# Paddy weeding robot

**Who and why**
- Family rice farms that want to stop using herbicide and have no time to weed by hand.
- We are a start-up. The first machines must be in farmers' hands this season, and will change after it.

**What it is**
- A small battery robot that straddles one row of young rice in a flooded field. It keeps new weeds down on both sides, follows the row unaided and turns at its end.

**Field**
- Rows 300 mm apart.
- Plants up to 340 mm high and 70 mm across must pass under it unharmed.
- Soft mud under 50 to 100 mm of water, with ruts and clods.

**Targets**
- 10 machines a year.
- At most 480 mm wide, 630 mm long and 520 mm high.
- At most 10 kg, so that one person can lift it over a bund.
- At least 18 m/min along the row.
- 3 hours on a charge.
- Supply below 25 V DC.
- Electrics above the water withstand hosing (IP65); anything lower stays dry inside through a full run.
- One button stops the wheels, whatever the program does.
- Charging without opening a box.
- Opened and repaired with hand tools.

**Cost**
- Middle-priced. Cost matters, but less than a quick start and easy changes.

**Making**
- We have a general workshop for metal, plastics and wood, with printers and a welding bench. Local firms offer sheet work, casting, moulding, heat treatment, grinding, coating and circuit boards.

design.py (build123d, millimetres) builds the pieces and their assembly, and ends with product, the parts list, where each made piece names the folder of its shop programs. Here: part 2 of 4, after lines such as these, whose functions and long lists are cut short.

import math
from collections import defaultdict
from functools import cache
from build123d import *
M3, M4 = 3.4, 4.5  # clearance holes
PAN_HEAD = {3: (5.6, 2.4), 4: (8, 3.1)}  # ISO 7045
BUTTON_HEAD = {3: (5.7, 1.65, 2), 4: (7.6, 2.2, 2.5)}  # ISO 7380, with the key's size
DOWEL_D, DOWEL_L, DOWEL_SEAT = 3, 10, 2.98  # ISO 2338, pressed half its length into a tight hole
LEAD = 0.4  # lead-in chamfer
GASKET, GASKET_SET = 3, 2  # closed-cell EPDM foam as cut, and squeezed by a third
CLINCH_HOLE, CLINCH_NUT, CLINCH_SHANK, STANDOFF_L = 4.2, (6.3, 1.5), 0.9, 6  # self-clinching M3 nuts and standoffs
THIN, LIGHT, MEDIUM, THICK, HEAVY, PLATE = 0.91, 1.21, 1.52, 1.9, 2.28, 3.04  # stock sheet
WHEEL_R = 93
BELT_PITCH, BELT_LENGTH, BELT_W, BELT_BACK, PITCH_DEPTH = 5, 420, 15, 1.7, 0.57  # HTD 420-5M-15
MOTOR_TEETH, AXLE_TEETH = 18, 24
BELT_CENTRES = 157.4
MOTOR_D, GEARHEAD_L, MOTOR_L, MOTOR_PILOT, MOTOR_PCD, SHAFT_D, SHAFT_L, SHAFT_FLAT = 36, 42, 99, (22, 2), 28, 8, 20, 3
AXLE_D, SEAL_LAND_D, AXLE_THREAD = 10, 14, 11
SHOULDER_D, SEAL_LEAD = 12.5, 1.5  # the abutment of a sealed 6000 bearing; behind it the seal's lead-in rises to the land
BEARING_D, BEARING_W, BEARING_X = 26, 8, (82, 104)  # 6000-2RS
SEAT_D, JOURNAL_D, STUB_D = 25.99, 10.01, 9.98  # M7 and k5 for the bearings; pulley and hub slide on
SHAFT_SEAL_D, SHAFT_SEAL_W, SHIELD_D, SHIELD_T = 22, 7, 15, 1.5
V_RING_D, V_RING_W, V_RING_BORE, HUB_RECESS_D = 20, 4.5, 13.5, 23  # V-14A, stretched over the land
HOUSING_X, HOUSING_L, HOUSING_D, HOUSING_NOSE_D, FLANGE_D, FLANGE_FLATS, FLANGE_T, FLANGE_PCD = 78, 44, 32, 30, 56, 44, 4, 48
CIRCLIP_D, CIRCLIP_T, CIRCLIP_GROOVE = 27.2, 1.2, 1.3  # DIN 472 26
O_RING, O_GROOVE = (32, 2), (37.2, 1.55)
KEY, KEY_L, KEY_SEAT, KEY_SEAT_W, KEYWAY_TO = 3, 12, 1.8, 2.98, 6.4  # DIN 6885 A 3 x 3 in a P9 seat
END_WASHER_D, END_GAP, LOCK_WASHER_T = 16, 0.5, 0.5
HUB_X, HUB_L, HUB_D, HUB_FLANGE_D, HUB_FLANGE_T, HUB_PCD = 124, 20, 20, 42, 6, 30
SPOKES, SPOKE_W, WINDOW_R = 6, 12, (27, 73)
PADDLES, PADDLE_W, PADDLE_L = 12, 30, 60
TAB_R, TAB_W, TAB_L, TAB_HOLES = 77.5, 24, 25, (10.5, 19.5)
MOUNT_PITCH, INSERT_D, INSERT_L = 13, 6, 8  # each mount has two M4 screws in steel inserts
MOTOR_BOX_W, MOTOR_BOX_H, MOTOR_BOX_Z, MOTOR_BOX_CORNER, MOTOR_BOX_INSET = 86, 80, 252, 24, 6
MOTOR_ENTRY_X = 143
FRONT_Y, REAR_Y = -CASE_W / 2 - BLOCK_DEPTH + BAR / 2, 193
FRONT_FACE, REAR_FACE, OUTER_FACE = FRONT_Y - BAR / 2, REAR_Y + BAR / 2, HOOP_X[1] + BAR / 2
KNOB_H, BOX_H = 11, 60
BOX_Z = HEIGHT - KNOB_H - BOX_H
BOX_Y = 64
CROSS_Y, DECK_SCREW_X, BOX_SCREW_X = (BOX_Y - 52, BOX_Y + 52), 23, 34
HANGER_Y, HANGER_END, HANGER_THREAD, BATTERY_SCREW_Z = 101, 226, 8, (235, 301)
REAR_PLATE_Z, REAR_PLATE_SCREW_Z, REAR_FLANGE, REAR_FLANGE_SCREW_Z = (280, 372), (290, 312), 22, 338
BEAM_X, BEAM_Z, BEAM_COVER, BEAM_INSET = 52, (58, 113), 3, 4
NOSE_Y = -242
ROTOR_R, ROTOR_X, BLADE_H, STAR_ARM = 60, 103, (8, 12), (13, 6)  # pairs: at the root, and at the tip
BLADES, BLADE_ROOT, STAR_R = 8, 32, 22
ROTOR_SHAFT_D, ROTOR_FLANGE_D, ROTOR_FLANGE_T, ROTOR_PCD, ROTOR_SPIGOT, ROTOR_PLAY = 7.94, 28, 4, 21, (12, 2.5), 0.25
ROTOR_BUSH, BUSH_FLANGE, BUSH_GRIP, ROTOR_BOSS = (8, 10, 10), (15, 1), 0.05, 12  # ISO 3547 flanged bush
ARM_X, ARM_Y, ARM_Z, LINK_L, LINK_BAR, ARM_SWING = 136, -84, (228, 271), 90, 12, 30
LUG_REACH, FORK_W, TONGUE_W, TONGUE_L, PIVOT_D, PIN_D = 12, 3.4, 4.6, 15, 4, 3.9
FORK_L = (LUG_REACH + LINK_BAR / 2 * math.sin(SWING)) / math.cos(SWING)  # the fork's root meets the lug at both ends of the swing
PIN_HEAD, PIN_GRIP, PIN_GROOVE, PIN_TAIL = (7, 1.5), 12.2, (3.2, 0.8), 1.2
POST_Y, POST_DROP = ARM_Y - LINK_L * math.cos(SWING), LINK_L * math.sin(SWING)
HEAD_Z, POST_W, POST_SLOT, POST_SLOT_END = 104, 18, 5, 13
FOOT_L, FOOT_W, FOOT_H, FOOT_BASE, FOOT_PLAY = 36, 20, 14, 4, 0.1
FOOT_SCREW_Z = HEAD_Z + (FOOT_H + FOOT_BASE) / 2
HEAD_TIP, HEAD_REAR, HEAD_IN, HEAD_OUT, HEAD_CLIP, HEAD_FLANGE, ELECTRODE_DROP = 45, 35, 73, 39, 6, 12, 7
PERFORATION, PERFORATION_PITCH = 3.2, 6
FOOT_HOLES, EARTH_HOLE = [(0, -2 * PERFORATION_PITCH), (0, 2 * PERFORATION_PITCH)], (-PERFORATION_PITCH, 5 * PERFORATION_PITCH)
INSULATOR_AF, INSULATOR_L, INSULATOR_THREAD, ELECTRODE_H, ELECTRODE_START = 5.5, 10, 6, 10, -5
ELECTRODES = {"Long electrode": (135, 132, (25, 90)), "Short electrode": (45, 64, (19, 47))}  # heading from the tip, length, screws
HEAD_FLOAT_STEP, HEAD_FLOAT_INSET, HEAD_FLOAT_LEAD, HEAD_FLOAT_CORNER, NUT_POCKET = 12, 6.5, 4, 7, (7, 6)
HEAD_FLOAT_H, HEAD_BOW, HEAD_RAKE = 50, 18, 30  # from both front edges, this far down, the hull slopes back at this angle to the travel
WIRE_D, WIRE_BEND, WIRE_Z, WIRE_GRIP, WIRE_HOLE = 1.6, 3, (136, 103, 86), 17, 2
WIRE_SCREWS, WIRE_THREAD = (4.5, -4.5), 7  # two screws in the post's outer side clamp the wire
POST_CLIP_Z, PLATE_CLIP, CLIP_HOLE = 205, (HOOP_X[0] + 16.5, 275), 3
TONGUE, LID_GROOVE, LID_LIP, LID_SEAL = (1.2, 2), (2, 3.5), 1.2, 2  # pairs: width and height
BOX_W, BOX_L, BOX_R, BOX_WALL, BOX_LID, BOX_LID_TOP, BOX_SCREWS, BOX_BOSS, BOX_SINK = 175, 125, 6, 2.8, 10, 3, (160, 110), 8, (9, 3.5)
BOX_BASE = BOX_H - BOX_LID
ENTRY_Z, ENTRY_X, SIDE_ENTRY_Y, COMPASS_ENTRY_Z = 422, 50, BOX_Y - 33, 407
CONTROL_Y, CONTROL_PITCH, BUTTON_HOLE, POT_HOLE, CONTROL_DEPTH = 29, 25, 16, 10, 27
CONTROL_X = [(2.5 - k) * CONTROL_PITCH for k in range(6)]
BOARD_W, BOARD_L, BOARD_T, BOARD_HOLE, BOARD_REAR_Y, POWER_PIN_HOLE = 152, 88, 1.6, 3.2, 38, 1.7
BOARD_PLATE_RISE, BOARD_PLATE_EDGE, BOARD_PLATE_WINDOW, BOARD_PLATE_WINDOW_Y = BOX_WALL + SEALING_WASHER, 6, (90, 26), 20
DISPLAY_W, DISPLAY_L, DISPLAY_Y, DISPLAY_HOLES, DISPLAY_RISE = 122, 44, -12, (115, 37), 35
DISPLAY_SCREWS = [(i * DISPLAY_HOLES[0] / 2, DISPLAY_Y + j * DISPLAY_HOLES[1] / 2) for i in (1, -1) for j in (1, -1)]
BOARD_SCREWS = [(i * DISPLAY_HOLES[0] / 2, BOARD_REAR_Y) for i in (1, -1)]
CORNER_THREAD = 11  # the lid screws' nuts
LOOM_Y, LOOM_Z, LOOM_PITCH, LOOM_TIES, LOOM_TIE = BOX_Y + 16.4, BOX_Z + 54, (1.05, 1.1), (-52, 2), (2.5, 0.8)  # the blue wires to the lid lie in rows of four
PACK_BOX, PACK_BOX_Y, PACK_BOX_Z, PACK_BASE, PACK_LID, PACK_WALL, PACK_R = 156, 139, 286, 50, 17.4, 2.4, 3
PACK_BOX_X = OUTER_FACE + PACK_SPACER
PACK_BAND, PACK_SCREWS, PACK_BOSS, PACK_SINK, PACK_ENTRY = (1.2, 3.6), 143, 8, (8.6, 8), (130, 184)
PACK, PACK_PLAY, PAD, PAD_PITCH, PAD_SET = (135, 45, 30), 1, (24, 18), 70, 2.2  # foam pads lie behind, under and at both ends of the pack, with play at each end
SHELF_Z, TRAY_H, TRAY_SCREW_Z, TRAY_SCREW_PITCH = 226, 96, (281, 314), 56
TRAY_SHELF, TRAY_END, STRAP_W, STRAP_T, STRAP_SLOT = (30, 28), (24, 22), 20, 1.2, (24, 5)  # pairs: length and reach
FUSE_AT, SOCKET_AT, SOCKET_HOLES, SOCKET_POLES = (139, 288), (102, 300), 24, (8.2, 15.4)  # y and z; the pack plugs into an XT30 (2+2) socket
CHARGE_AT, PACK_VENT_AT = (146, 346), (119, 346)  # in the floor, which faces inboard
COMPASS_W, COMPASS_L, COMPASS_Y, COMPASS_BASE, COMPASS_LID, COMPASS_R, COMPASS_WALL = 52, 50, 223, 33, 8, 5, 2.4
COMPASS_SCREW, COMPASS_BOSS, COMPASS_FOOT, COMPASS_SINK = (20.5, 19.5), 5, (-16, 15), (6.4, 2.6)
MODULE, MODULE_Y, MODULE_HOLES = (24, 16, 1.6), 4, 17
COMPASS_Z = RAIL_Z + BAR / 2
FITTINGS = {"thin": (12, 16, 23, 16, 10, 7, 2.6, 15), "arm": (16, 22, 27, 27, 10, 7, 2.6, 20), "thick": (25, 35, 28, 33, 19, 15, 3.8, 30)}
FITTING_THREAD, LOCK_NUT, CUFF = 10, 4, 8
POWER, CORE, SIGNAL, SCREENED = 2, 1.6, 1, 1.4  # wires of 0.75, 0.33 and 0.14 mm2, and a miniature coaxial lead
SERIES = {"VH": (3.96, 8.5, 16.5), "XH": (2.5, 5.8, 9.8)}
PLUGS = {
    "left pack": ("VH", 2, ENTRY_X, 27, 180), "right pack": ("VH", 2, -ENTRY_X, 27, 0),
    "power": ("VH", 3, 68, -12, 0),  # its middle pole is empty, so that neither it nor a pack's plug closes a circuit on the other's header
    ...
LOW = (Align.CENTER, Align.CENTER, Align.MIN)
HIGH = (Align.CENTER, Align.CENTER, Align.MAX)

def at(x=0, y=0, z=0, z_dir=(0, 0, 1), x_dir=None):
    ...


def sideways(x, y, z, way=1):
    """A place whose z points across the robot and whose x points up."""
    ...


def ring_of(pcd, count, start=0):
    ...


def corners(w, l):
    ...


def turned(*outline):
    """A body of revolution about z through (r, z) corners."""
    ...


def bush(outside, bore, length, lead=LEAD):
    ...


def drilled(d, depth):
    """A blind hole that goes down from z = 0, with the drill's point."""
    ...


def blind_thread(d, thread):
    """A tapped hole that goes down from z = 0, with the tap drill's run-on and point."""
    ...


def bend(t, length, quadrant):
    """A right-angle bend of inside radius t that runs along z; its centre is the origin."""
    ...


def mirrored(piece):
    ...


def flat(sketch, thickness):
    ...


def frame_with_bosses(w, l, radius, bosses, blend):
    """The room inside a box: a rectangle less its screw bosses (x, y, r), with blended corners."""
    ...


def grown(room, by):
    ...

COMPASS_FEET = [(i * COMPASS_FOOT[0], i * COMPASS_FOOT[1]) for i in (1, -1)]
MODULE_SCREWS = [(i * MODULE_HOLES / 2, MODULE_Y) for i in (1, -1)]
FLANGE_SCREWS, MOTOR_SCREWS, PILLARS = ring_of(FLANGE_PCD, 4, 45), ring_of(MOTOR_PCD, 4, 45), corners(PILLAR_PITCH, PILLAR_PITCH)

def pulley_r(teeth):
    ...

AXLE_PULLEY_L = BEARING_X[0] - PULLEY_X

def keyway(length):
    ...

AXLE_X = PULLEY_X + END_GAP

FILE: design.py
AXLE_L = HUB_X + HUB_L - END_GAP - AXLE_X
HUB_SEAT_X = HOUSING_X + HOUSING_L + V_RING_W
AXLE_LAND = (BEARING_X[1] + BEARING_W - AXLE_X, HUB_SEAT_X - AXLE_X)
KEY_Z = (AXLE_PULLEY_L / 2 - END_GAP, (AXLE_LAND[1] + AXLE_L) / 2)


@cache
def make_axle():
    """The land under the seal and the V-ring is hardened and ground."""
    r, journal, land, step, (a, b) = STUB_D / 2, JOURNAL_D / 2, SEAL_LAND_D / 2, BEARING_X[0] - AXLE_X, AXLE_LAND
    with BuildPart() as part:
        add(turned((0, 0), (r - LEAD, 0), (r, LEAD), (r, step - 1), (journal, step), (journal, a), (SHOULDER_D / 2, a), (land, a + SEAL_LEAD), (land, b), (r, b), (r, AXLE_L - LEAD), (r - LEAD, AXLE_L), (0, AXLE_L)))
        with Locations(at(0, 0, AXLE_L), at(0, 0, 0, (0, 0, -1))):
            add(blind_thread(4, AXLE_THREAD), mode=Mode.SUBTRACT)
        with BuildSketch(Plane.YZ.offset(AXLE_D / 2 - KEY_SEAT)):
            with Locations(*[(0, z) for z in KEY_Z]):
                SlotOverall(KEY_L, KEY_SEAT_W, rotation=90)
        extrude(amount=KEY, mode=Mode.SUBTRACT)
    return part.part


@cache
def make_end_washer():
    return bush(END_WASHER_D, M4, THICK, 0)


# ---------------------------------------------------------------- wheels and rear rotors


@cache
def make_wheel_hub():
    """Its recess backs and shrouds the V-ring."""
    b, r, f, recess, seat = AXLE_D / 2, HUB_D / 2, HUB_FLANGE_D / 2, HUB_RECESS_D / 2, HUB_SEAT_X - HUB_X
    with BuildPart() as part:
        add(turned((recess, 0), (f - LEAD, 0), (f, LEAD), (f, HUB_FLANGE_T), (r, HUB_FLANGE_T), (r, HUB_L - 1), (r - 1, HUB_L), (b, HUB_L), (b, seat + LEAD), (b + LEAD, seat), (recess, seat)))
        add(keyway(HUB_L), mode=Mode.SUBTRACT)
        with Locations(*ring_of(HUB_PCD, 4, 45)):
            Cylinder(4 / 2, HUB_FLANGE_T, align=LOW, mode=Mode.SUBTRACT)
    return part.part


PADDLE_PLACES = [Rot(0, 0, k * 360 / PADDLES) for k in range(PADDLES)]
PADDLE_SCREWS = [tuple((place * Pos(TAB_R, y)).position)[:2] for place in PADDLE_PLACES for y in TAB_HOLES]


@cache
def make_wheel_disc():
    with BuildSketch() as windows:
        Circle(WINDOW_R[1])
        Circle(WINDOW_R[0], mode=Mode.SUBTRACT)
        with PolarLocations(WHEEL_R / 2, SPOKES):
            Rectangle(WHEEL_R, SPOKE_W, mode=Mode.SUBTRACT)
        fillet(windows.vertices(), 5)
    with BuildSketch() as face:
        Circle(WHEEL_R)
        add(windows.sketch, mode=Mode.SUBTRACT)
        Circle(HUB_D / 2 + 0.1, mode=Mode.SUBTRACT)
        with Locations(*ring_of(HUB_PCD, 4, 45)):
            Circle(M4 / 2, mode=Mode.SUBTRACT)
        with Locations(*PADDLE_SCREWS):
            Circle(3 / 2, mode=Mode.SUBTRACT)
    return flat(face.sketch, PLATE)


@cache
def make_paddle():
    """The blade stands along the radius (x), and its tab lies on the disc's rim."""
    t = THICK
    with BuildPart() as part:
        with BuildSketch() as tab:
            with Locations((TAB_R, 1.5 * t)):
                Rectangle(TAB_W, TAB_L - 1.5 * t, align=(Align.CENTER, Align.MIN))
            fillet(tab.vertices().group_by(Axis.Y)[-1], 2)
            with Locations(*[(TAB_R, y) for y in TAB_HOLES]):
                Circle(M3 / 2, mode=Mode.SUBTRACT)
        extrude(amount=t)
        with Locations(at(TAB_R - TAB_W / 2, 1.5 * t, 2 * t, (1, 0, 0), (0, 1, 0))):
            add(bend(t, TAB_W, (-1, -1)))
        with BuildSketch(Plane.XZ) as blade:
            with Locations((WHEEL_R - PADDLE_L, 2 * t)):
                Rectangle(PADDLE_L, PADDLE_W - 2 * t, align=Align.MIN)
            fillet(blade.vertices(), 1)
        extrude(amount=t / 2, both=True)
    return part.part


@cache
def make_rotor_star():
    t = THICK
    tip = math.sqrt(ROTOR_R**2 - (1.5 * t + STAR_ARM[1]) ** 2)
    with BuildPart() as blade:
        with Locations(at(BLADE_ROOT, 1.5 * t, 2 * t, (1, 0, 0), (0, 1, 0))):
            add(bend(t, ROTOR_R - BLADE_ROOT, (-1, -1)))
        with BuildSketch(Plane.XZ) as face:
            Polygon((BLADE_ROOT, 2 * t), (ROTOR_R, 2 * t), (ROTOR_R, BLADE_H[1]), (BLADE_ROOT, BLADE_H[0]), align=None)
            fillet(face.vertices().sort_by(Axis.Y)[-1], 0.5)
        extrude(amount=t / 2, both=True)
    with BuildPart() as part:
        with BuildSketch():
            Circle(STAR_R)
            with PolarLocations(0, BLADES):
                Polygon((0, 1.5 * t), (ROTOR_R, 1.5 * t), (tip, 1.5 * t + STAR_ARM[1]), (0, 1.5 * t + STAR_ARM[0]), align=None)
            Circle(ROTOR_SPIGOT[0] / 2 + 0.1, mode=Mode.SUBTRACT)
            with Locations(*ring_of(ROTOR_PCD, 3)):
                Circle(M3 / 2, mode=Mode.SUBTRACT)
        extrude(amount=t)
        with PolarLocations(0, BLADES):
            add(blade.part)
    return part.part


ROTOR_AXLE_X = BEAM_X - BUSH_FLANGE[1] - ROTOR_PLAY
ROTOR_SEAT = ROTOR_X - ROTOR_AXLE_X


@cache
def make_rotor_axle():
    """Turns with the star, in two bushes that stand as far apart as the side beam is wide"""
    r, f, spigot, back, end = ROTOR_SHAFT_D / 2, ROTOR_FLANGE_D / 2, ROTOR_SPIGOT[0] / 2, ROTOR_SEAT - ROTOR_FLANGE_T, ROTOR_SEAT + ROTOR_SPIGOT[1]
    with BuildPart() as part:
        add(turned((0, 0), (r - LEAD, 0), (r, LEAD), (r, back), (f, back), (f, ROTOR_SEAT), (spigot, ROTOR_SEAT), (spigot, end - LEAD), (spigot - LEAD, end), (0, end)))
        add(blind_thread(4, AXLE_THREAD), rotation=(0, 180, 0), mode=Mode.SUBTRACT)
        with Locations(*[(x, y, back) for x, y in ring_of(ROTOR_PCD, 3)]):
            Cylinder(3 / 2, ROTOR_FLANGE_T, align=LOW, mode=Mode.SUBTRACT)
    return part.part


# ---------------------------------------------------------------- sensor arms


def link_outline():
    with BuildSketch() as outline:
        with Locations((LINK_L / 2, 0)):
            SlotCenterToCenter(LINK_L, LINK_BAR)
    return outline.sketch


@cache
def make_link():
    """From the forked rear pivot along x to the tongue; the pins run along z."""
    with BuildPart() as part:
        with BuildSketch():
            add(link_outline())
            with Locations((0, 0), (LINK_L, 0)):
                Circle(PIVOT_D / 2, mode=Mode.SUBTRACT)
        extrude(amount=LINK_BAR / 2, both=True)
        Box(2 * FORK_L, LINK_BAR, FORK_W, mode=Mode.SUBTRACT)
        with Locations(*[(LINK_L, 0, way * (TONGUE_W + LINK_BAR) / 2) for way in (1, -1)]):
            Box(2 * TONGUE_L, LINK_BAR, LINK_BAR, mode=Mode.SUBTRACT)
    return part.part


POST_FOOT_Z = HEAD_Z + FOOT_BASE
POST_PIVOTS = [z - POST_DROP - POST_FOOT_Z for z in ARM_Z]
WIRE_PLAY = (WIRE_HOLE - WIRE_D) / 2


@cache
def make_post():
    """Upright along z; the pins run along y, which points outward. Turned round, it serves the other side."""
    with BuildPart() as part:
        with BuildSketch(Plane.XZ):
            Rectangle(POST_W, POST_PIVOTS[1], align=(Align.CENTER, Align.MIN))
            with Locations((0, POST_PIVOTS[1])):
                Circle(POST_W / 2)
            for z, d in [(z, PIVOT_D) for z in POST_PIVOTS] + [(FOOT_SCREW_Z - POST_FOOT_Z, M3)]:
                with Locations((0, z)):
                    Circle(d / 2, mode=Mode.SUBTRACT)
            with Locations((0, POST_CLIP_Z - POST_FOOT_Z)):
                Circle(CLIP_HOLE / 2, mode=Mode.SUBTRACT)
        extrude(amount=LINK_BAR / 2, both=True)
        with BuildSketch(Plane.YZ):
            SlotCenterPoint((0, POST_PIVOTS[1]), (0, POST_PIVOTS[0] - POST_SLOT_END), POST_SLOT)
        extrude(amount=POST_W, both=True, mode=Mode.SUBTRACT)
        with Locations(sideways(0, WIRE_PLAY, WIRE_Z[0] - POST_FOOT_Z)):
            Cylinder(WIRE_HOLE / 2, POST_W, mode=Mode.SUBTRACT)
        with Locations(*[at(x, LINK_BAR / 2, WIRE_Z[0] - POST_FOOT_Z, (0, 1, 0)) for x in WIRE_SCREWS]):
            add(blind_thread(3, WIRE_THREAD), mode=Mode.SUBTRACT)
    return part.part


@cache
def make_post_foot():
    with BuildPart() as part:
        Box(FOOT_L, FOOT_W, FOOT_H, align=LOW)
        with Locations((0, 0, FOOT_BASE)):
            Box(FOOT_L, LINK_BAR + FOOT_PLAY, FOOT_H, align=LOW, mode=Mode.SUBTRACT)
        with Locations(*[(y, x) for x, y in FOOT_HOLES]):
            Cylinder(M3 / 2, FOOT_BASE, align=LOW, mode=Mode.SUBTRACT)
        with Locations((0, 0, FOOT_SCREW_Z - HEAD_Z)):
            Cylinder(M3 / 2, FOOT_W, rotation=(90, 0, 0), mode=Mode.SUBTRACT)
    return part.part


@cache
def make_pivot_pin():
    """The head bears on z = 0. The groove takes a DIN 6799 3.2 clip."""
    r, head, groove, neck = PIN_D / 2, PIN_HEAD[0] / 2, PIN_GROOVE[0] / 2, -PIN_GRIP - PIN_GROOVE[1]
    end = neck - PIN_TAIL
    return turned((0, end), (r - LEAD, end), (r, end + LEAD), (r, neck), (groove, neck), (groove, -PIN_GRIP), (r, -PIN_GRIP), (r, 0), (head, 0), (head, PIN_HEAD[1]), (0, PIN_HEAD[1]))


# ---------------------------------------------------------------- sensor heads (the origin is under the post, on top of the plate)


def head_edge(heading):
    """A place at the head's tip: x runs along that front edge, and z points out of it."""
    c, s = math.cos(math.radians(heading)), math.sin(math.radians(heading))
    return at(0, -HEAD_TIP, 0, (math.copysign(s, c), -abs(c), 0), (c, s, 0))


def head_outline(inset):
    """The head from above, with both front edges moved in by inset."""
    tip = inset * math.sqrt(2) - HEAD_TIP
    inner = min(HEAD_IN, HEAD_REAR - tip - 1)
    return [(0, tip), (HEAD_OUT, tip + HEAD_OUT), (HEAD_OUT, HEAD_REAR), (-inner, HEAD_REAR), (-inner, tip + inner)]


HEAD_NUTS = [*FOOT_HOLES, EARTH_HOLE]


@cache
def make_head_plate_left():
    """Every screw on it goes into a clinch nut, as the float shuts its underside. The perforations next to a nut are left out."""
    t = LIGHT
    (_, tip), outer, *rear, inner = head_outline(2 * t)
    clip = HEAD_CLIP / math.sqrt(2)
    outline = [(clip, tip + clip), outer, *rear, inner, (-clip, tip + clip)]
    grid = [(i * PERFORATION_PITCH, j * PERFORATION_PITCH) for i in range(-12, 7) for j in range(-7, 6)]
    grid = [place for place in grid if all(math.dist(place, nut) > PERFORATION_PITCH for nut in HEAD_NUTS)]
    with BuildPart() as part:
        with BuildSketch():
            Polygon(*outline, align=None)
            with Locations(*[(x, y) for x, y in grid if y - tip > max(abs(x) + PERFORATION_PITCH, 2 * clip) and x < HEAD_OUT - PERFORATION]):
                Circle(PERFORATION / 2, mode=Mode.SUBTRACT)
            with Locations(*HEAD_NUTS):
                Circle(CLINCH_HOLE / 2, mode=Mode.SUBTRACT)
        extrude(amount=-t)
        for (heading, _, screws), (x, _) in zip(ELECTRODES.values(), (inner, outer)):
            edge, start, end = Plane(head_edge(heading)), 2 * t + HEAD_CLIP, 2 * t + abs(x) * math.sqrt(2)
            up = edge.y_dir.Z
            with Locations(edge.location * at(start, -2 * t * up, -2 * t, (1, 0, 0), (0, 1, 0))):
                add(bend(t, end - start, (up, 1)))
            with BuildSketch(edge):
                with Locations(((start + end) / 2, -up * (HEAD_FLANGE / 2 + t))):
                    Rectangle(end - start, HEAD_FLANGE - 2 * t)
                with Locations(*[(s, -up * ELECTRODE_DROP) for s in screws]):
                    Circle(CLINCH_HOLE / 2, mode=Mode.SUBTRACT)
            extrude(amount=-t)
    return part.part


def make_head_plate_right():
    return mirrored(make_head_plate_left())


def head_float_plan(inset):
    with BuildSketch() as plan:
        tip, outer, rear, *_ = head_outline(inset)
        Polygon(tip, outer, rear, (tip[1] - HEAD_REAR, HEAD_REAR), align=None)
        fillet(plan.vertices(), HEAD_FLOAT_CORNER)
    return plan.sketch


HEAD_FLOAT_TIP = HEAD_TIP + HEAD_FLOAT_LEAD * math.sqrt(2)
HEAD_FLOAT_NOSE = HEAD_FLOAT_TIP - HEAD_FLOAT_CORNER * (math.sqrt(2) - 1)
HEAD_SLOPE = math.tan(math.radians(HEAD_RAKE))


@cache
def make_head_float_left():
    """Its top, z = 0, is glued under the head plate. It floats the electrodes clear of the water, and either side of its bow rides up a clod."""
    with BuildPart() as part:
        with BuildSketch(Plane.XY.offset(-HEAD_FLOAT_H)):
            add(head_float_plan(-HEAD_FLOAT_LEAD))
        extrude(amount=HEAD_FLOAT_H - HEAD_FLOAT_STEP)
        for way in (1, -1):
            split(bisect_by=Plane((0, -HEAD_FLOAT_TIP, -HEAD_BOW), z_dir=(way * HEAD_SLOPE, HEAD_SLOPE, 1)))
        extrude(head_float_plan(HEAD_FLOAT_INSET), amount=HEAD_FLOAT_STEP, dir=(0, 0, -1))
        with Locations(*HEAD_NUTS):
            Cylinder(NUT_POCKET[0] / 2, NUT_POCKET[1], align=HIGH, mode=Mode.SUBTRACT)
        with Locations(at(0, -HEAD_FLOAT_NOSE, WIRE_Z[2] - HEAD_Z + LIGHT, (0, -1, 0))):
            add(drilled(WIRE_HOLE, WIRE_GRIP + 1), mode=Mode.SUBTRACT)
    return part.part


def make_head_float_right():
    return mirrored(make_head_float_left())


def electrode(name):
    _, length, screws = ELECTRODES[name]
    with BuildSketch() as face:
        with Locations((ELECTRODE_START + length / 2, 0)):
            RectangleRounded(length, ELECTRODE_H, 1)
        with Locations(*[(s, 0) for s in screws]):
            Circle(M3 / 2, mode=Mode.SUBTRACT)
    return flat(face.sketch, MEDIUM)


def make_long_electrode():
    return electrode("Long electrode")


def make_short_electrode():
    return electrode("Short electrode")


# The nose wire's corners: ahead of the post's centre, and above the floor. Its lower leg slopes as the hull does
WIRE_NOSE, WIRE_KNEE = POST_Y - NOSE_Y - WIRE_D / 2, (WIRE_Z[1] - WIRE_Z[2]) / HEAD_SLOPE
WIRE_PATH = [(POST_W / 2 - WIRE_GRIP, WIRE_Z[0]), (WIRE_NOSE, WIRE_Z[0]), (WIRE_NOSE, WIRE_Z[1]), (WIRE_NOSE - WIRE_KNEE, WIRE_Z[2]), (HEAD_FLOAT_NOSE - WIRE_GRIP, WIRE_Z[2])]


@cache
def make_nose_wire():
    with BuildPart() as part:
        with BuildLine() as path:
            FilletPolyline(*[(x, 0, z - HEAD_Z) for x, z in WIRE_PATH], radius=WIRE_BEND)
        with BuildSketch(Plane((WIRE_PATH[0][0], 0, WIRE_Z[0] - HEAD_Z), z_dir=(1, 0, 0))):
            Circle(WIRE_D / 2)
        sweep(path=path.line)
    return part.part


# ---------------------------------------------------------------- enclosures
# Stock IP67 mouldings with plain floors, supplied with their holes cut. A tongue on each box presses a seal that stays in a groove of its lid


def entry_r(kind):
    return FITTINGS[kind][0] / 2 + 0.2


# The control box's conduit entries: kind and place, with z pointing out of the wall
ENTRIES = {
    **{f"{hand} head": ("arm", at(i * ENTRY_X, BOX_Y - BOX_L / 2, ENTRY_Z, (0, -1, 0))) for hand, i in (("left", 1), ("right", -1))},
    **{f"{hand} motor": ("thin", sideways(i * BOX_W / 2, SIDE_ENTRY_Y, ENTRY_Z, i)) for hand, i in (("left", 1), ("right", -1))},
    **{f"{hand} pack": ("thick", at(i * ENTRY_X, BOX_Y + BOX_L / 2, ENTRY_Z, (0, 1, 0))) for hand, i in (("left", 1), ("right", -1))},
    "compass": ("thin", at(0, BOX_Y + BOX_L / 2, COMPASS_ENTRY_Z, (0, 1, 0))),
}
BOX_FEET = [(i * BOX_SCREW_X, y - BOX_Y) for i in (1, -1) for y in CROSS_Y]


@cache
def box_room():
    return frame_with_bosses(BOX_W - 2 * BOX_WALL, BOX_L - 2 * BOX_WALL, 0, [(x, y, BOX_BOSS) for x, y in corners(*BOX_SCREWS)], 4)


def rim_band(room, width):
    """A band round a box's room, along the middle of its tongue."""
    with BuildSketch() as face:
        for by, mode in (((TONGUE[0] + width) / 2, Mode.ADD), ((TONGUE[0] - width) / 2, Mode.SUBTRACT)):
            add(grown(room, by) if by else room, mode=mode)
    return face.sketch


def block(w, l, radius, height, edge=0):
    with BuildPart() as part:
        with BuildSketch():
            RectangleRounded(w, l, radius)
        extrude(amount=height)
        if edge:
            chamfer(part.edges().group_by(Axis.Z)[-1], edge)
    return part.part


def tub(outside, room, floor, height, screws, d):
    """A box with its tongue, and the nuts for its lid."""
    with BuildPart() as part:
        add(outside)
        with BuildSketch(Plane.XY.offset(floor)):
            add(room)
        extrude(amount=height, mode=Mode.SUBTRACT)
        with BuildSketch(Plane.XY.offset(height)):
            add(rim_band(room, TONGUE[0]))
        extrude(amount=TONGUE[1])
        with Locations(*[(x, y, height) for x, y in screws]):
            Cylinder(d / 2, CORNER_THREAD, align=HIGH, mode=Mode.SUBTRACT)
    return part.part


def grooved_lid(outside, room, top, height, screws, hole, sink):
    """Its rim is z = 0."""
    with BuildPart() as part:
        add(outside)
        extrude(grown(room, (TONGUE[0] - LID_GROOVE[0]) / 2 - LID_LIP), amount=height - top, dir=(0, 0, 1), mode=Mode.SUBTRACT)
        extrude(rim_band(room, LID_GROOVE[0]), amount=LID_GROOVE[1], dir=(0, 0, 1), mode=Mode.SUBTRACT)
        with Locations(*[(x, y, height) for x, y in screws]):
            CounterBoreHole(hole / 2, sink[0] / 2, sink[1])
    return part.part


def lid_seal(room):
    return flat(rim_band(room, LID_GROOVE[0]), LID_SEAL)


@cache
def make_control_box():
    with BuildPart() as part:
        add(tub(block(BOX_W, BOX_L, BOX_R, BOX_BASE), box_room(), BOX_WALL, BOX_BASE, corners(*BOX_SCREWS), 4))
        with Locations(*BOX_FEET):
            Cylinder(M4 / 2, BOX_WALL, align=LOW, mode=Mode.SUBTRACT)
        for kind, place in ENTRIES.values():
            with Locations(Pos(0, -BOX_Y, -BOX_Z) * place):
                Cylinder(entry_r(kind), BOX_WALL, align=HIGH, mode=Mode.SUBTRACT)
    return part.part


CONTROL_HOLES = [(x, d + 0.2) for x, d in zip(CONTROL_X, [BUTTON_HOLE] * 4 + [POT_HOLE] * 2)]


@cache
def make_control_lid():
    with BuildPart() as part:
        add(grooved_lid(block(BOX_W, BOX_L, BOX_R, BOX_LID, 1), box_room(), BOX_LID_TOP, BOX_LID, corners(*BOX_SCREWS), M4, BOX_SINK))
        for x, d in CONTROL_HOLES:
            with Locations((x, CONTROL_Y, BOX_LID)):
                Hole(d / 2)
    return part.part


@cache
def make_board_plate():
    """Lies on the control box's four screws, carries board and display on clinch standoffs, and spreads the drivers' heat"""
    edge, front = BOARD_PLATE_EDGE, min(y for _, y in DISPLAY_SCREWS)
    with BuildSketch() as face:
        with Locations((0, (front + BOARD_REAR_Y) / 2)):
            RectangleRounded(DISPLAY_HOLES[0] + 2 * edge, BOARD_REAR_Y - front + 2 * edge, edge)
        for x, y in BOX_FEET[1::2]:
            SlotCenterPoint((x, 0), (x, y), 2 * edge)
        with Locations((0, BOARD_PLATE_WINDOW_Y)):
            RectangleRounded(*BOARD_PLATE_WINDOW, edge, mode=Mode.SUBTRACT)
        for places, d in ((BOX_FEET, M4), (DISPLAY_SCREWS + BOARD_SCREWS, CLINCH_HOLE)):
            with Locations(*places):
                Circle(d / 2, mode=Mode.SUBTRACT)
    return flat(face.sketch, MEDIUM)


@cache
def make_controller_board():
    with BuildSketch() as face:
        Rectangle(BOARD_W, BOARD_L)
        with Locations(*DISPLAY_SCREWS, *BOARD_SCREWS):
            Circle(BOARD_HOLE / 2, mode=Mode.SUBTRACT)
        for series, poles, x, y, _ in PLUGS.values():
            if series == "VH":
                with Locations((x, y)), GridLocations(SERIES[series][0], 0, poles, 1):
                    Circle(POWER_PIN_HOLE / 2, mode=Mode.SUBTRACT)
    return flat(face.sketch, BOARD_T)


def in_pack_box(y, z):
    """A point of the left battery box's floor in the box's own x (up) and y (forward)."""
    return z - PACK_BOX_Z, PACK_BOX_Y - y


PACK_FEET = [in_pack_box(y, z) for y in (HANGER_Y, REAR_Y) for z in BATTERY_SCREW_Z]
TRAY_SCREWS = [in_pack_box(PACK_BOX_Y + j * TRAY_SCREW_PITCH / 2, z) for z in TRAY_SCREW_Z for j in (1, -1)]
SOCKET_SCREWS = [in_pack_box(SOCKET_AT[0], SOCKET_AT[1] + i * SOCKET_HOLES / 2) for i in (1, -1)]
SHELF_X, PACK_CORNERS = SHELF_Z - PACK_BOX_Z, corners(PACK_SCREWS, PACK_SCREWS)
TRAY_FLOOR, TRAY_HALF = SHELF_X - PAD_SET, PACK[0] / 2 + PACK_PLAY + GASKET

REAR_FLANGE_SCREWS = [in_pack_box(REAR_FACE + REAR_FLANGE / 2, REAR_FLANGE_SCREW_Z)]


@cache
def pack_room():
    inside = PACK_BOX - 2 * PACK_WALL
    return frame_with_bosses(inside, inside, 0, [(x, y, PACK_BOSS) for x, y in PACK_CORNERS], 4)


def pack_outside(height, rim):
    """Box or lid, with the raised band round its rim: the box's rim is its top, 1, and the lid's its bottom, -1."""
    out, high = PACK_BAND
    with BuildPart() as part:
        add(block(PACK_BOX, PACK_BOX, PACK_R, height))
        chamfer(part.edges().sort_by(Axis.Z, reverse=rim < 0)[:8], 1)
        with Locations(at(0, 0, height * (rim > 0), (0, 0, -rim))):
            add(block(PACK_BOX + 2 * out, PACK_BOX + 2 * out, PACK_R + out, high, out - 0.05))
    return part.part


@cache
def make_battery_box_left():
    with BuildPart() as part:
        add(tub(pack_outside(PACK_BASE, 1), pack_room(), PACK_WALL, PACK_BASE, PACK_CORNERS, 4))
        for holes, d in ((PACK_FEET, M4), (REAR_FLANGE_SCREWS + TRAY_SCREWS, M3), ([in_pack_box(*CHARGE_AT)], 2 * entry_r("arm")), ([in_pack_box(*PACK_VENT_AT)], 2 * entry_r("thin"))):
            with Locations(*holes):
                Cylinder(d / 2, PACK_WALL, align=LOW, mode=Mode.SUBTRACT)
        with Locations(sideways(PACK_BOX / 2, PACK_BOX_Y - PACK_ENTRY[1], PACK_ENTRY[0] - PACK_BOX_X)):
            Cylinder(entry_r("thick"), PACK_WALL, align=HIGH, mode=Mode.SUBTRACT)
    return part.part


def make_battery_box_right():
    return mirrored(make_battery_box_left())


@cache
def make_battery_lid():
    return grooved_lid(pack_outside(PACK_LID, -1), pack_room(), PACK_WALL, PACK_LID, PACK_CORNERS, M4, (PACK_SINK[0], PACK_LID - PACK_SINK[1]))


@cache
def make_battery_tray():
    """The pack stands on two shelves, between two end stops. Its holes lie both ways, so that it serves either side"""
    t, end, (shelf_l, shelf_h), (stop_l, stop_h) = THIN, TRAY_HALF, TRAY_SHELF, TRAY_END
    stop_x = SHELF_X + (PACK[1] - stop_l) / 2
    with BuildPart() as part:
        with BuildSketch() as face:
            with Locations((TRAY_FLOOR + t, 0)):
                Rectangle(TRAY_H - t, 2 * (end - t), align=(Align.MIN, Align.CENTER))
            fillet(face.vertices(), 3)
            with Locations(*TRAY_SCREWS, *[(x, j * y) for x, y in SOCKET_SCREWS for j in (1, -1)], in_pack_box(*FUSE_AT)):
                Circle(M3 / 2, mode=Mode.SUBTRACT)
            with Locations((SHELF_X + PACK[1] - t + STRAP_SLOT[1] / 2, 0), (SHELF_X + t - STRAP_SLOT[1] / 2, 0)):
                RectangleRounded(*STRAP_SLOT[::-1], 1, mode=Mode.SUBTRACT)
        extrude(amount=t)
        for j in (1, -1):
            with Locations(at(TRAY_FLOOR + t, (j * PAD_PITCH + shelf_l) / 2, 2 * t, (0, -1, 0))):
                add(bend(t, shelf_l, (-1, -1)))
            with BuildSketch(Plane.YZ.offset(TRAY_FLOOR - t)) as shelf:
                with Locations((j * PAD_PITCH / 2, 2 * t)):
                    Rectangle(shelf_l, shelf_h - 2 * t, align=(Align.CENTER, Align.MIN))
                fillet(shelf.vertices().group_by(Axis.Y)[-1], 3)
            extrude(amount=t)
            with Locations(at(stop_x, j * (end - t), 2 * t, (1, 0, 0), (0, 1, 0))):
                add(bend(t, stop_l, (j, -1)))
            with BuildSketch(Plane.XZ.offset(j * -(end + t / 2))) as stop:
                with Locations((stop_x, 2 * t)):
                    Rectangle(stop_l, stop_h - 2 * t, align=Align.MIN)
                fillet(stop.vertices().group_by(Axis.Y)[-1], 3)
            extrude(amount=t / 2, both=True)
    return part.part


@cache
def make_battery_pad():
    with BuildSketch() as face:
        RectangleRounded(*PAD, 3)
    return flat(face.sketch, GASKET)


COMPASS_SCREWS = [(i * COMPASS_SCREW[0], i * COMPASS_SCREW[1]) for i in (1, -1)]


@cache
def compass_room():
    return frame_with_bosses(COMPASS_W - 2 * COMPASS_WALL, COMPASS_L - 2 * COMPASS_WALL, COMPASS_R - COMPASS_WALL, [(x, y, COMPASS_BOSS) for x, y in COMPASS_SCREWS], 2)


@cache
def make_compass_box():
    with BuildPart() as part:
        add(tub(block(COMPASS_W, COMPASS_L, COMPASS_R, COMPASS_BASE), compass_room(), COMPASS_WALL, COMPASS_BASE, COMPASS_SCREWS, 3))
        with Locations(*COMPASS_FEET, *MODULE_SCREWS):
            Cylinder(M3 / 2, COMPASS_WALL, align=LOW, mode=Mode.SUBTRACT)
        with Locations(at(0, -COMPASS_L / 2, COMPASS_ENTRY_Z - COMPASS_Z, (0, -1, 0))):
            Cylinder(entry_r("thin"), COMPASS_WALL, align=HIGH, mode=Mode.SUBTRACT)
    return part.part


@cache
def make_compass_lid():
    return grooved_lid(block(COMPASS_W, COMPASS_L, COMPASS_R, COMPASS_LID, 0.6), compass_room(), COMPASS_WALL, COMPASS_LID, COMPASS_SCREWS, M3, COMPASS_SINK)


# ---------------------------------------------------------------- bought parts


def hexagon(across, height, bore):
    with BuildSketch() as face:
        RegularPolygon(across / 2, 6, major_radius=False)
        Circle(bore / 2, mode=Mode.SUBTRACT)
    return flat(face.sketch, height)


@cache
def make_pan_screw(d, length):
    r, head, high = d / 2, PAN_HEAD[d][0] / 2, PAN_HEAD[d][1]
    with BuildPart() as part:
        add(turned((0, -length), (r - 0.35, -length), (r, 0.35 - length), (r, 0), (head, 0), (head, 0.45 * high), (0.85 * head, 0.8 * high), (0.55 * head, high), (0, high)))
        with Locations((0, 0, high)):
            for turn in (0, 90):
                Box(d, d / 4, high / 2, rotation=(0, 0, turn), align=HIGH, mode=Mode.SUBTRACT)
    return part.part


def socket_screw(d, length, head, key, depth):
    """head: its (r, z) corners, from the bearing face up."""
    r, high = d / 2, head[-1][1]
    with BuildPart() as part:
        add(turned((0, -length), (0.78 * r, -length), (r, 0.12 * d - length), (r, 0), *head, (0, high)))
        with BuildSketch(Plane.XY.offset(high)):
            RegularPolygon(key / 2, 6, major_radius=False)
        extrude(amount=-depth, mode=Mode.SUBTRACT)
    return part.part


@cache
def make_cap_screw(length):
    return socket_screw(4, length, [(3.5, 0), (3.5, 3.6), (3.1, 4)], 3, 2)


@cache
def make_button_screw(d, length):
    head, high, key = BUTTON_HEAD[d]
    return socket_screw(d, length, [(head / 2, 0), (head / 2, 0.15 * high), (0.45 * head, 0.4 * high), (0.6 * key, high)], key, 0.6 * high)


@cache
def make_nut():
    return hexagon(5.5, 2.4, 3)


@cache
def make_nyloc_nut(d):
    return hexagon(*{3: (5.5, 4), 4: (7, 5)}[d], d)


@cache
def make_clinch_nut():
    """Its body bears on z = 0."""
    shank, r, high = CLINCH_HOLE / 2, CLINCH_NUT[0] / 2, CLINCH_NUT[1]
    return turned((3 / 2, -CLINCH_SHANK), (shank, -CLINCH_SHANK), (shank, 0), (r, 0), (r, high), (3 / 2, high))


@cache
def make_dowel():
    r, lead = DOWEL_D / 2, DOWEL_D / 10
    return turned((0, 0), (r - lead, 0), (r, lead), (r, DOWEL_L - lead), (r - lead, DOWEL_L), (0, DOWEL_L))


@cache
def make_threaded_insert():
    return turned((4 / 2, 0), (4 / 2, -INSERT_L), (INSERT_D / 2, -INSERT_L), (INSERT_D / 2, 0))


@cache
def make_spacer(d, across, length, stud, thread):
    """A hexagon spacer that stands on z = 0: its stud points down, and its top is tapped."""
    with BuildPart() as part:
        with BuildSketch():
            RegularPolygon(across / 2, 6, major_radius=False)
        extrude(amount=length)
        Cylinder(d / 2, stud, align=HIGH)
        with Locations((0, 0, length)):
            Cylinder(d / 2, thread, align=HIGH, mode=Mode.SUBTRACT)
    return part.part


def open_ring(outside, bore, thickness, gap):
    with BuildSketch() as face:
        Circle(outside / 2)
        Circle(bore / 2, mode=Mode.SUBTRACT)
        Rectangle(outside, gap, align=(Align.MIN, Align.CENTER), mode=Mode.SUBTRACT)
    return flat(face.sketch, thickness)


@cache
def make_e_clip():
    return open_ring(7, PIN_GROOVE[0], 0.6, 2.7)


@cache
def make_circlip():
    return open_ring(CIRCLIP_D, 22.4, CIRCLIP_T, 7)


@cache
def make_bearing_inner(bore, outside, width):
    return bush(bore + 0.32 * (outside - bore), bore, width, 0)


@cache
def make_bearing_outer(bore, outside, width):
    r, seal, ring = outside / 2, bore / 2 + 0.16 * (outside - bore) + 0.04, outside / 2 - 0.156 * (outside - bore)
    return turned((seal, 0.3), (ring, 0.3), (ring, 0), (r, 0), (r, width), (ring, width), (ring, width - 0.3), (seal, width - 0.3))


@cache
def make_shaft_seal():
    """Its back and dust lip are at z = 0. The open side and the main lip face the water, whose pressure closes them; it is packed with grease."""
    lip, r, w = SEAL_LAND_D / 2, SHAFT_SEAL_D / 2, SHAFT_SEAL_W
    return turned((r, w), (r, 0), (lip, 0), (lip, 0.8), (lip + 1, 2), (lip, w - 2), (lip, w - 1), (lip + 2, w - 1), (lip + 2, 2), (r - 1.2, 2), (r - 1.2, w))


@cache
def make_v_ring():
    """Turns with the axle and flings the silt off; its lip is bent back by 1 against z = 0."""
    b, r, w = V_RING_BORE / 2, V_RING_D / 2, V_RING_W
    return turned((b, w), (b, 1.1), (b + 1, 1.1), (r - 0.6, 0), (r, 0), (b + 1.5, 1.7), (r, 2), (r - 1, w))


@cache
def make_rotor_bush():
    """Its flange bears on z = 0."""
    b, r, length, flange, t = ROTOR_BUSH[0] / 2, (ROTOR_BUSH[1] + BUSH_GRIP) / 2, ROTOR_BUSH[2], BUSH_FLANGE[0] / 2, BUSH_FLANGE[1]
    return turned((b, t - length), (r - LEAD, t - length), (r, t - length + LEAD), (r, 0), (flange, 0), (flange, t), (b, t))


@cache
def make_o_ring():
    with BuildPart() as part:
        Torus((O_RING[0] + O_RING[1]) / 2, O_RING[1] / 2)
    return part.part


@cache
def make_key():
    with BuildSketch() as face:
        SlotOverall(KEY_L, KEY)
    return flat(face.sketch, KEY)


MOTOR_TAGS, MOTOR_TAG, RECEPTACLE, CONTACT_GRIP = 6, (2.8, 0.5, 6), (4.2, 2.6, 13), 0.04


@cache
def make_gearmotor():
    """The face is z = 0, and the body lies along +z."""
    r, b = MOTOR_D / 2, SHAFT_D / 2 + 0.05
    with BuildPart() as part:
        add(turned((b, -MOTOR_PILOT[1]), (MOTOR_PILOT[0] / 2, -MOTOR_PILOT[1]), (MOTOR_PILOT[0] / 2, 0), (r, 0), (r, GEARHEAD_L), (r - 0.5, GEARHEAD_L), (r - 0.5, MOTOR_L - 1), (r - 1.5, MOTOR_L), (4, MOTOR_L), (4, MOTOR_L + 3), (0, MOTOR_L + 3), (0, 10), (b, 10)))
        with Locations(*MOTOR_SCREWS):
            Cylinder(3 / 2, 7, align=LOW, mode=Mode.SUBTRACT)
        with Locations((0, MOTOR_TAGS, MOTOR_L), (0, -MOTOR_TAGS, MOTOR_L)):
            Box(*MOTOR_TAG, align=LOW)
    return part.part


@cache
def make_receptacle():
    with BuildPart() as part:
        Box(*RECEPTACLE, align=LOW)
        Box(MOTOR_TAG[0], MOTOR_TAG[1] - CONTACT_GRIP, MOTOR_TAG[2], align=LOW, mode=Mode.SUBTRACT)  # its rolled edges spring over the tag
    return part.part


@cache
def make_gearmotor_shaft():
    with BuildPart() as part:
        add(turned((0, -SHAFT_L), (SHAFT_D / 2 - LEAD, -SHAFT_L), (SHAFT_D / 2, LEAD - SHAFT_L), (SHAFT_D / 2, 9.9), (0, 9.9)))
        with Locations((SHAFT_FLAT, 0, -3)):
            Box(SHAFT_D, SHAFT_D, SHAFT_L, align=(Align.MIN, Align.CENTER, Align.MAX), mode=Mode.SUBTRACT)
    return part.part


@cache
def make_belt():
    # A toothed belt, drawn by its back, which lies on the tips of the pulleys' teeth
    with BuildSketch() as face:
        for more, mode in ((BELT_BACK, Mode.ADD), (0.02, Mode.SUBTRACT)):
            big, small = pulley_r(AXLE_TEETH) + more, pulley_r(MOTOR_TEETH) + more
            s = (big - small) / BELT_CENTRES
            c = math.sqrt(1 - s * s)
            with BuildLine():
                a = ThreePointArc((big * s, big * c), (-big, 0), (big * s, -big * c))
                b = ThreePointArc((BELT_CENTRES + small * s, -small * c), (BELT_CENTRES + small, 0), (BELT_CENTRES + small * s, small * c))
                Line(a @ 1, b @ 0)
                Line(b @ 1, a @ 0)
            make_face(mode=mode)
    return flat(face.sketch, BELT_W)


@cache
def make_fitting(kind):
    """A conduit fitting. Its flange bears on z = 0, and its thread points to -z."""
    # The sealing ring under its flange, and under those of the vents and the charge sockets, is left out
    thread, body, high, flange, conduit, bore, *_ = FITTINGS[kind]
    r, t, neck = body / 2, thread / 2, high / 3
    with BuildPart() as part:
        add(turned((bore / 2, -FITTING_THREAD), (t, -FITTING_THREAD), (t, 0), (flange / 2, 0), (flange / 2, 3), (r - 1.5, 4), (r - 1.5, neck), (r, neck + 1), (r, high - 3), (r - 2, high), (conduit / 2, high), (conduit / 2, high - CUFF), (bore / 2, high - CUFF)))
        with Locations((0, 0, neck)):
            with PolarLocations(r, 2 * round(body / 4)):
                Box(1.2, 1.6, high, align=LOW, mode=Mode.SUBTRACT)
    return part.part


@cache
def make_lock_nut(kind):
    return hexagon(FITTINGS[kind][-1], LOCK_NUT, FITTINGS[kind][0])


@cache
def make_vent():
    """Its membrane lets air through and keeps water out. The head bears on z = 0."""
    t, r, high = FITTINGS["thin"][0] / 2, 8.5, 7
    with BuildPart() as part:
        add(turned((3, -FITTING_THREAD), (t, -FITTING_THREAD), (t, 0), (r, 0), (r, high - 1), (r - 1, high), (0, high), (0, 2), (3, 2)))
        with Locations((0, 0, high / 2)):
            with PolarLocations(r, 6):
                Box(4, 4, 1.2, mode=Mode.SUBTRACT)
    return part.part


CHARGE_PINS, CHARGE_DEPTH = corners(4, 4), 12


@cache
def make_charge_socket():
    """Drawn with its sealing cap on. The flange bears on z = 0."""
    t = FITTINGS["arm"][0] / 2
    with BuildPart() as part:
        add(turned((0, -FITTING_THREAD), (t, -FITTING_THREAD), (t, 0), (10, 0), (10, 4), (6, 4), (6, 6), (7.5, 6), (7.5, 15), (6.5, 16), (0, 16)))
        with Locations(*CHARGE_PINS):
            Cylinder(1, CHARGE_DEPTH, align=HIGH)
    return part.part


WIRE_SEAL_D, WIRE_SEAL_L, WIRE_SEAL_PITCH = 8, 8, 2.2  # squeezed into a bore of 7
HEAD_WIRES = [(-WIRE_SEAL_PITCH, SCREENED), (0, SIGNAL), (WIRE_SEAL_PITCH, SCREENED)]
MOTOR_WIRES = [(j * SERIES["XH"][0] / 2, CORE) for j in (1, -1)]


def make_wire_seal(wires):
    """Shuts a fitting's bore round its wires (x, d), so that nothing damp comes up from a head or a drive."""
    with BuildPart() as part:
        Cylinder(WIRE_SEAL_D / 2, WIRE_SEAL_L, align=HIGH)
        for x, d in wires:
            with Locations((x, 0)):
                Cylinder(d / 2, WIRE_SEAL_L, align=HIGH, mode=Mode.SUBTRACT)
    return part.part


def course(start, end, reach, radius, count):
    """Planes along a conduit from one fitting's mouth to another's; their x turns with it. It bends at reach from each mouth, or runs straight."""
    a, b = Plane(start), Plane(end)
    way = [a.offset(-CUFF), *[p.offset(r) for p, r in zip((a, b), reach)], b.offset(-CUFF)]
    with BuildLine() as line:
        FilletPolyline(*[p.origin for p in way], radius=radius) if reach else Line(*[p.origin for p in way])
    curve, planes, x = line.wire(), [], a.x_dir
    length = curve.length - 2 * CUFF
    for k in range(8 * count + 1):
        t = (CUFF + length * k / (8 * count)) / curve.length
        z = curve % t
        x = (x - z * x.dot(z)).normalized()
        planes.append(Plane(curve @ t, x_dir=x, z_dir=z))
    return planes[::8], length


def mouth(kind, place):
    return place * Pos(0, 0, FITTINGS[kind][2])


MOTOR_ENTRY = at(MOTOR_ENTRY_X, 0, MOTOR_BOX_Z + MOTOR_BOX_H / 2)
PACK_BOX_ENTRY = at(*PACK_ENTRY, PACK_BOX_Z + PACK_BOX / 2)
COMPASS_ENTRY = at(0, COMPASS_Y - COMPASS_L / 2, COMPASS_ENTRY_Z, (0, -1, 0))
CONDUITS = {"left motor": (MOTOR_ENTRY, (57, 9), 45), "left pack": (PACK_BOX_ENTRY, (40, 39.5), 35), "compass": (COMPASS_ENTRY, (), None)}  # far end, reach, bend radius


def conduit_course(name, count=12):
    (kind, start), (end, reach, radius) = ENTRIES[name], CONDUITS[name]
    return course(mouth(kind, start), mouth(kind, end), reach, radius, count)


@cache
def make_conduit(name):
    *_, outside, bore, pitch, _ = FITTINGS[ENTRIES[name][0]]
    ribs = round(conduit_course(name)[1] / pitch)
    planes, _ = conduit_course(name, 3 * ribs)
    root, crest = bore / 2 + 0.4, outside / 2
    radii = [crest] * 2 + [root if k % 3 == 1 else crest for k in range(1, 3 * ribs)] + [crest] * 2
    planes = [planes[0].offset(-CUFF), *planes, planes[-1].offset(CUFF)]
    skins = [Solid.make_loft([Wire.make_circle(r, p) for r, p in rings], ruled=True) for rings in (zip(radii, planes), [(bore / 2, p) for p in (planes[0].offset(-1), *planes[1:-1:3], planes[-1].offset(1))])]
    with BuildPart() as part:
        add(skins[0])
        add(skins[1], mode=Mode.SUBTRACT)
    return part.part


@cache
def make_conduit_right(name):
    return mirrored(make_conduit(name))


CLIP_RISE, CLIP_STEM = 8, (3.08, 5)


@cache
def make_conduit_clip():
    """A push-mount tie: its stem goes down from z = 0, and the conduit runs along x."""
    # The stem is barbed, and the tie is drawn tight round the conduit
    r = FITTINGS["arm"][4] / 2 + 0.5
    with BuildPart() as part:
        Box(4, 6, CLIP_RISE - r, align=LOW)
        with Locations(sideways(-2, 0, CLIP_RISE)):
            add(bush(2 * r + 2, 2 * r, 4, 0))
        Cylinder(CLIP_STEM[0] / 2, CLIP_STEM[1], align=HIGH)
    return part.part


@cache
def make_loom_tie():
    """Round three rows of four wires, which run along z; x points up."""
    (across, up), (width, t) = LOOM_PITCH, LOOM_TIE
    with BuildPart() as part:
        with BuildSketch():
            RectangleRounded(3 * up + 2 * t, 4 * across + 2 * t, t + SIGNAL / 2)
            RectangleRounded(3 * up, 4 * across, SIGNAL / 2, mode=Mode.SUBTRACT)
        extrude(amount=width / 2, both=True)
        with Locations((-1.5 * up - t / 2, 0)):
            Box(3, 4, 4, align=(Align.MAX, Align.CENTER, Align.CENTER))
    return part.part


TERMINAL_T, TERMINAL_L, TERMINAL_D = 0.6, 17, 3.6


@cache
def make_ring_terminal():
    """The wire leaves its sleeve toward -x."""
    with BuildPart() as part:
        with BuildSketch():
            Circle(2.8)
            Rectangle(7, 2.6, align=(Align.MAX, Align.CENTER))
            Circle(1.6, mode=Mode.SUBTRACT)
        extrude(amount=TERMINAL_T)
        with Locations(sideways(-TERMINAL_L, 0, TERMINAL_D / 2)):
            Cylinder(TERMINAL_D / 2, TERMINAL_L - 6, align=LOW)
    return part.part


@cache
def make_pack():
    with BuildPart() as part:
        Box(PACK[1], PACK[0], PACK[2], align=LOW)
        fillet(part.edges().filter_by(Axis.Y), 2)
    return part.part


@cache
def make_battery_strap():
    """Drawn tight round pack and tray; the pack's underside is x = 0, and the tray's back z = 0."""
    # The buckle and the overlap of hooks and loops are left out
    w, h = PACK[1], THIN + PAD_SET + PACK[2]
    with BuildPart() as part:
        with BuildSketch(Plane.XZ):
            with Locations((w / 2, h / 2)):
                RectangleRounded(w + 2 * STRAP_T, h + 2 * STRAP_T, 1 + STRAP_T)
                RectangleRounded(w, h, 1, mode=Mode.SUBTRACT)
        extrude(amount=STRAP_W / 2, both=True)
    return part.part


FUSE_BODY, FUSE_OFFSET = (14, 30, 14), 12


@cache
def make_fuse_holder():
    with BuildPart() as part:
        with BuildSketch():
            SlotCenterPoint((FUSE_OFFSET / 2, 0), (0, 0), 9)
            Circle(M3 / 2, mode=Mode.SUBTRACT)
        extrude(amount=2)
        with Locations((FUSE_OFFSET, 0)):
            Box(*FUSE_BODY, align=LOW)
    return part.part


SOCKET_BODY, PLUG_GRIP, PLUG_NOSE = (16, 10, 21), (8, 8.1, 15.6), (7.5, 6, 13)


@cache
def make_pack_socket():
    """Its mouth looks along x."""
    with BuildPart() as part:
        with BuildSketch():
            SlotCenterToCenter(SOCKET_HOLES, 9, rotation=90)
            with GridLocations(0, SOCKET_HOLES, 1, 2):
                Circle(M3 / 2, mode=Mode.SUBTRACT)
        extrude(amount=2)
        Box(*SOCKET_BODY, align=LOW)
        with Locations(((SOCKET_BODY[0] - PLUG_NOSE[0]) / 2, 0, sum(SOCKET_POLES) / 2)):
            Box(*PLUG_NOSE, mode=Mode.SUBTRACT)
    return part.part


@cache
def make_pack_plug():
    with BuildPart() as part:
        Box(*PLUG_GRIP, align=(Align.MIN, Align.CENTER, Align.CENTER))
        Box(PLUG_NOSE[0], PLUG_NOSE[1] + CONTACT_GRIP, PLUG_NOSE[2], align=(Align.MAX, Align.CENTER, Align.CENTER))
    return part.part


BEZEL, BEZEL_H = 18, 6


def switch_body():
    # Buttons, selectors and potentiometers are sealed units, drawn at rest and without their panel seals
    r = BUTTON_HOLE / 2
    with BuildPart() as part:
        add(turned((0, 0), (0, -CONTROL_DEPTH), (r - 1, -CONTROL_DEPTH), (r - 1, -12), (r, -12), (r, 0)))
        with Locations((2, 0, -CONTROL_DEPTH), (-2, 0, -CONTROL_DEPTH)):
            Box(0.6, 3, 4, align=HIGH)
    return part.part


@cache
def make_power_button():
    with BuildPart() as part:
        add(switch_body())
        Box(BEZEL, BEZEL, BEZEL_H, align=LOW)
    return part.part


@cache
def make_power_cap():
    with BuildPart() as part:
        Box(BEZEL - 2.5, BEZEL - 2.5, KNOB_H - BEZEL_H, align=LOW)
        fillet(part.edges().filter_by(Axis.Z), 1)
    return part.part


@cache
def make_stop_button():
    with BuildPart() as part:
        add(switch_body())
        with Locations((5, 0, -CONTROL_DEPTH), (-5, 0, -CONTROL_DEPTH)):  # the second break contact
            Box(0.6, 3, 4, align=HIGH)
        Cylinder(BEZEL / 2, BEZEL_H, align=LOW)
    return part.part


@cache
def make_stop_cap():
    with BuildPart() as part:
        Cylinder(BEZEL / 2 - 1, KNOB_H - BEZEL_H, align=LOW)
        fillet(part.edges().group_by(Axis.Z)[-1], 1)
    return part.part


@cache
def make_selector():
    with BuildPart() as part:
        add(switch_body())
        Cylinder(BEZEL / 2, BEZEL_H - 1, align=LOW)
        with BuildSketch():
            SlotOverall(BEZEL - 1, 5, rotation=50)
        extrude(amount=KNOB_H)
    return part.part


POT_DEPTH = 14


@cache
def make_potentiometer():
    r = POT_HOLE / 2
    with BuildPart() as part:
        add(turned((0, KNOB_H - 2), (0, -POT_DEPTH), (8, -POT_DEPTH), (8, -BOX_LID_TOP), (r, -BOX_LID_TOP), (r, 2.5), (3, 2.5), (3, KNOB_H - 2)))
        with Locations(*[(x, 0, -POT_DEPTH) for x in (-2, 0, 2)]):
            Box(0.6, 3, 4, align=HIGH)
    return part.part


@cache
def make_knob():
    with BuildPart() as part:
        add(turned((0, KNOB_H), (0, KNOB_H - 2), (3, KNOB_H - 2), (3, 3), (7.3, 3), (7.3, 0.5), (8.5, 0.5), (8, KNOB_H - 1), (7, KNOB_H)))
        with Locations((4, 3, KNOB_H)):
            Cylinder(1, 0.5, align=HIGH, mode=Mode.SUBTRACT)
    return part.part


@cache
def make_panel_nut(d):
    return hexagon({BUTTON_HOLE: 19, POT_HOLE: 12}[d], {BUTTON_HOLE: 3, POT_HOLE: 2}[d], d)


DISPLAY_BEZEL, DISPLAY_GLASS, DISPLAY_PLUG = (97, 35, 8), (79, 25), 8


@cache
def make_display_board():
    with BuildPart() as part:
        Box(DISPLAY_W, DISPLAY_L, BOARD_T, align=LOW)
        with Locations(*corners(*DISPLAY_HOLES)):
            Cylinder(BOARD_HOLE / 2, BOARD_T, align=LOW, mode=Mode.SUBTRACT)
        Box(12.4, 5.8, DISPLAY_PLUG, align=HIGH)
    return part.part


@cache
def make_display_bezel():
    with BuildPart() as part:
        Box(*DISPLAY_BEZEL, align=LOW)
        fillet(part.edges().filter_by(Axis.Z), 2)
        Box(*DISPLAY_GLASS, DISPLAY_BEZEL[2], align=LOW, mode=Mode.SUBTRACT)
    return part.part


@cache
def make_display_glass():
    with BuildPart() as part:
        Box(*DISPLAY_GLASS, DISPLAY_BEZEL[2] - 0.6, align=LOW)
    return part.part


@cache
def make_plug(series, poles):
    """A keyed plug in its header; the poles lie along x."""
    # Only the header is soldered to the board; the plug pulls out of it
    pitch, width, height = SERIES[series]
    with BuildPart() as part:
        Box((poles + 1) * pitch - 0.1, width, height - 3, align=LOW)
        Box(poles * pitch + 0.6, width - 1.6, height, align=LOW)
        with Locations((0, width / 2 - 0.8, 0)):
            Box(1.5, 1.6, height, align=LOW)
    return part.part


@cache
def make_compass_module():
    with BuildPart() as part:
        Box(*MODULE, align=LOW)
        with Locations((MODULE_HOLES / 2, 0), (-MODULE_HOLES / 2, 0)):
            Cylinder(BOARD_HOLE / 2, MODULE[2], align=LOW, mode=Mode.SUBTRACT)
        with Locations((0, -3.5, 0)):
            Box(6.5, 6.5, MODULE[2] + 1.5, align=LOW)
        with Locations((0, 5, 0)):
            Box(9, 4, MODULE[2] + 3, align=LOW)
    return part.part


# ---------------------------------------------------------------- where each copy stands, what it moves with, and when it goes in

PLACES, BODIES, JOINS, ORDER, CABLES = defaultdict(list), defaultdict(list, frame=[]), [], [], []
X, Y, Z = Vector(1, 0, 0), Vector(0, 1, 0), Vector(0, 0, 1)
DOWN = Rot(0, 180, 0)


def numbers(vector):
    return [round(v, 4) for v in vector]
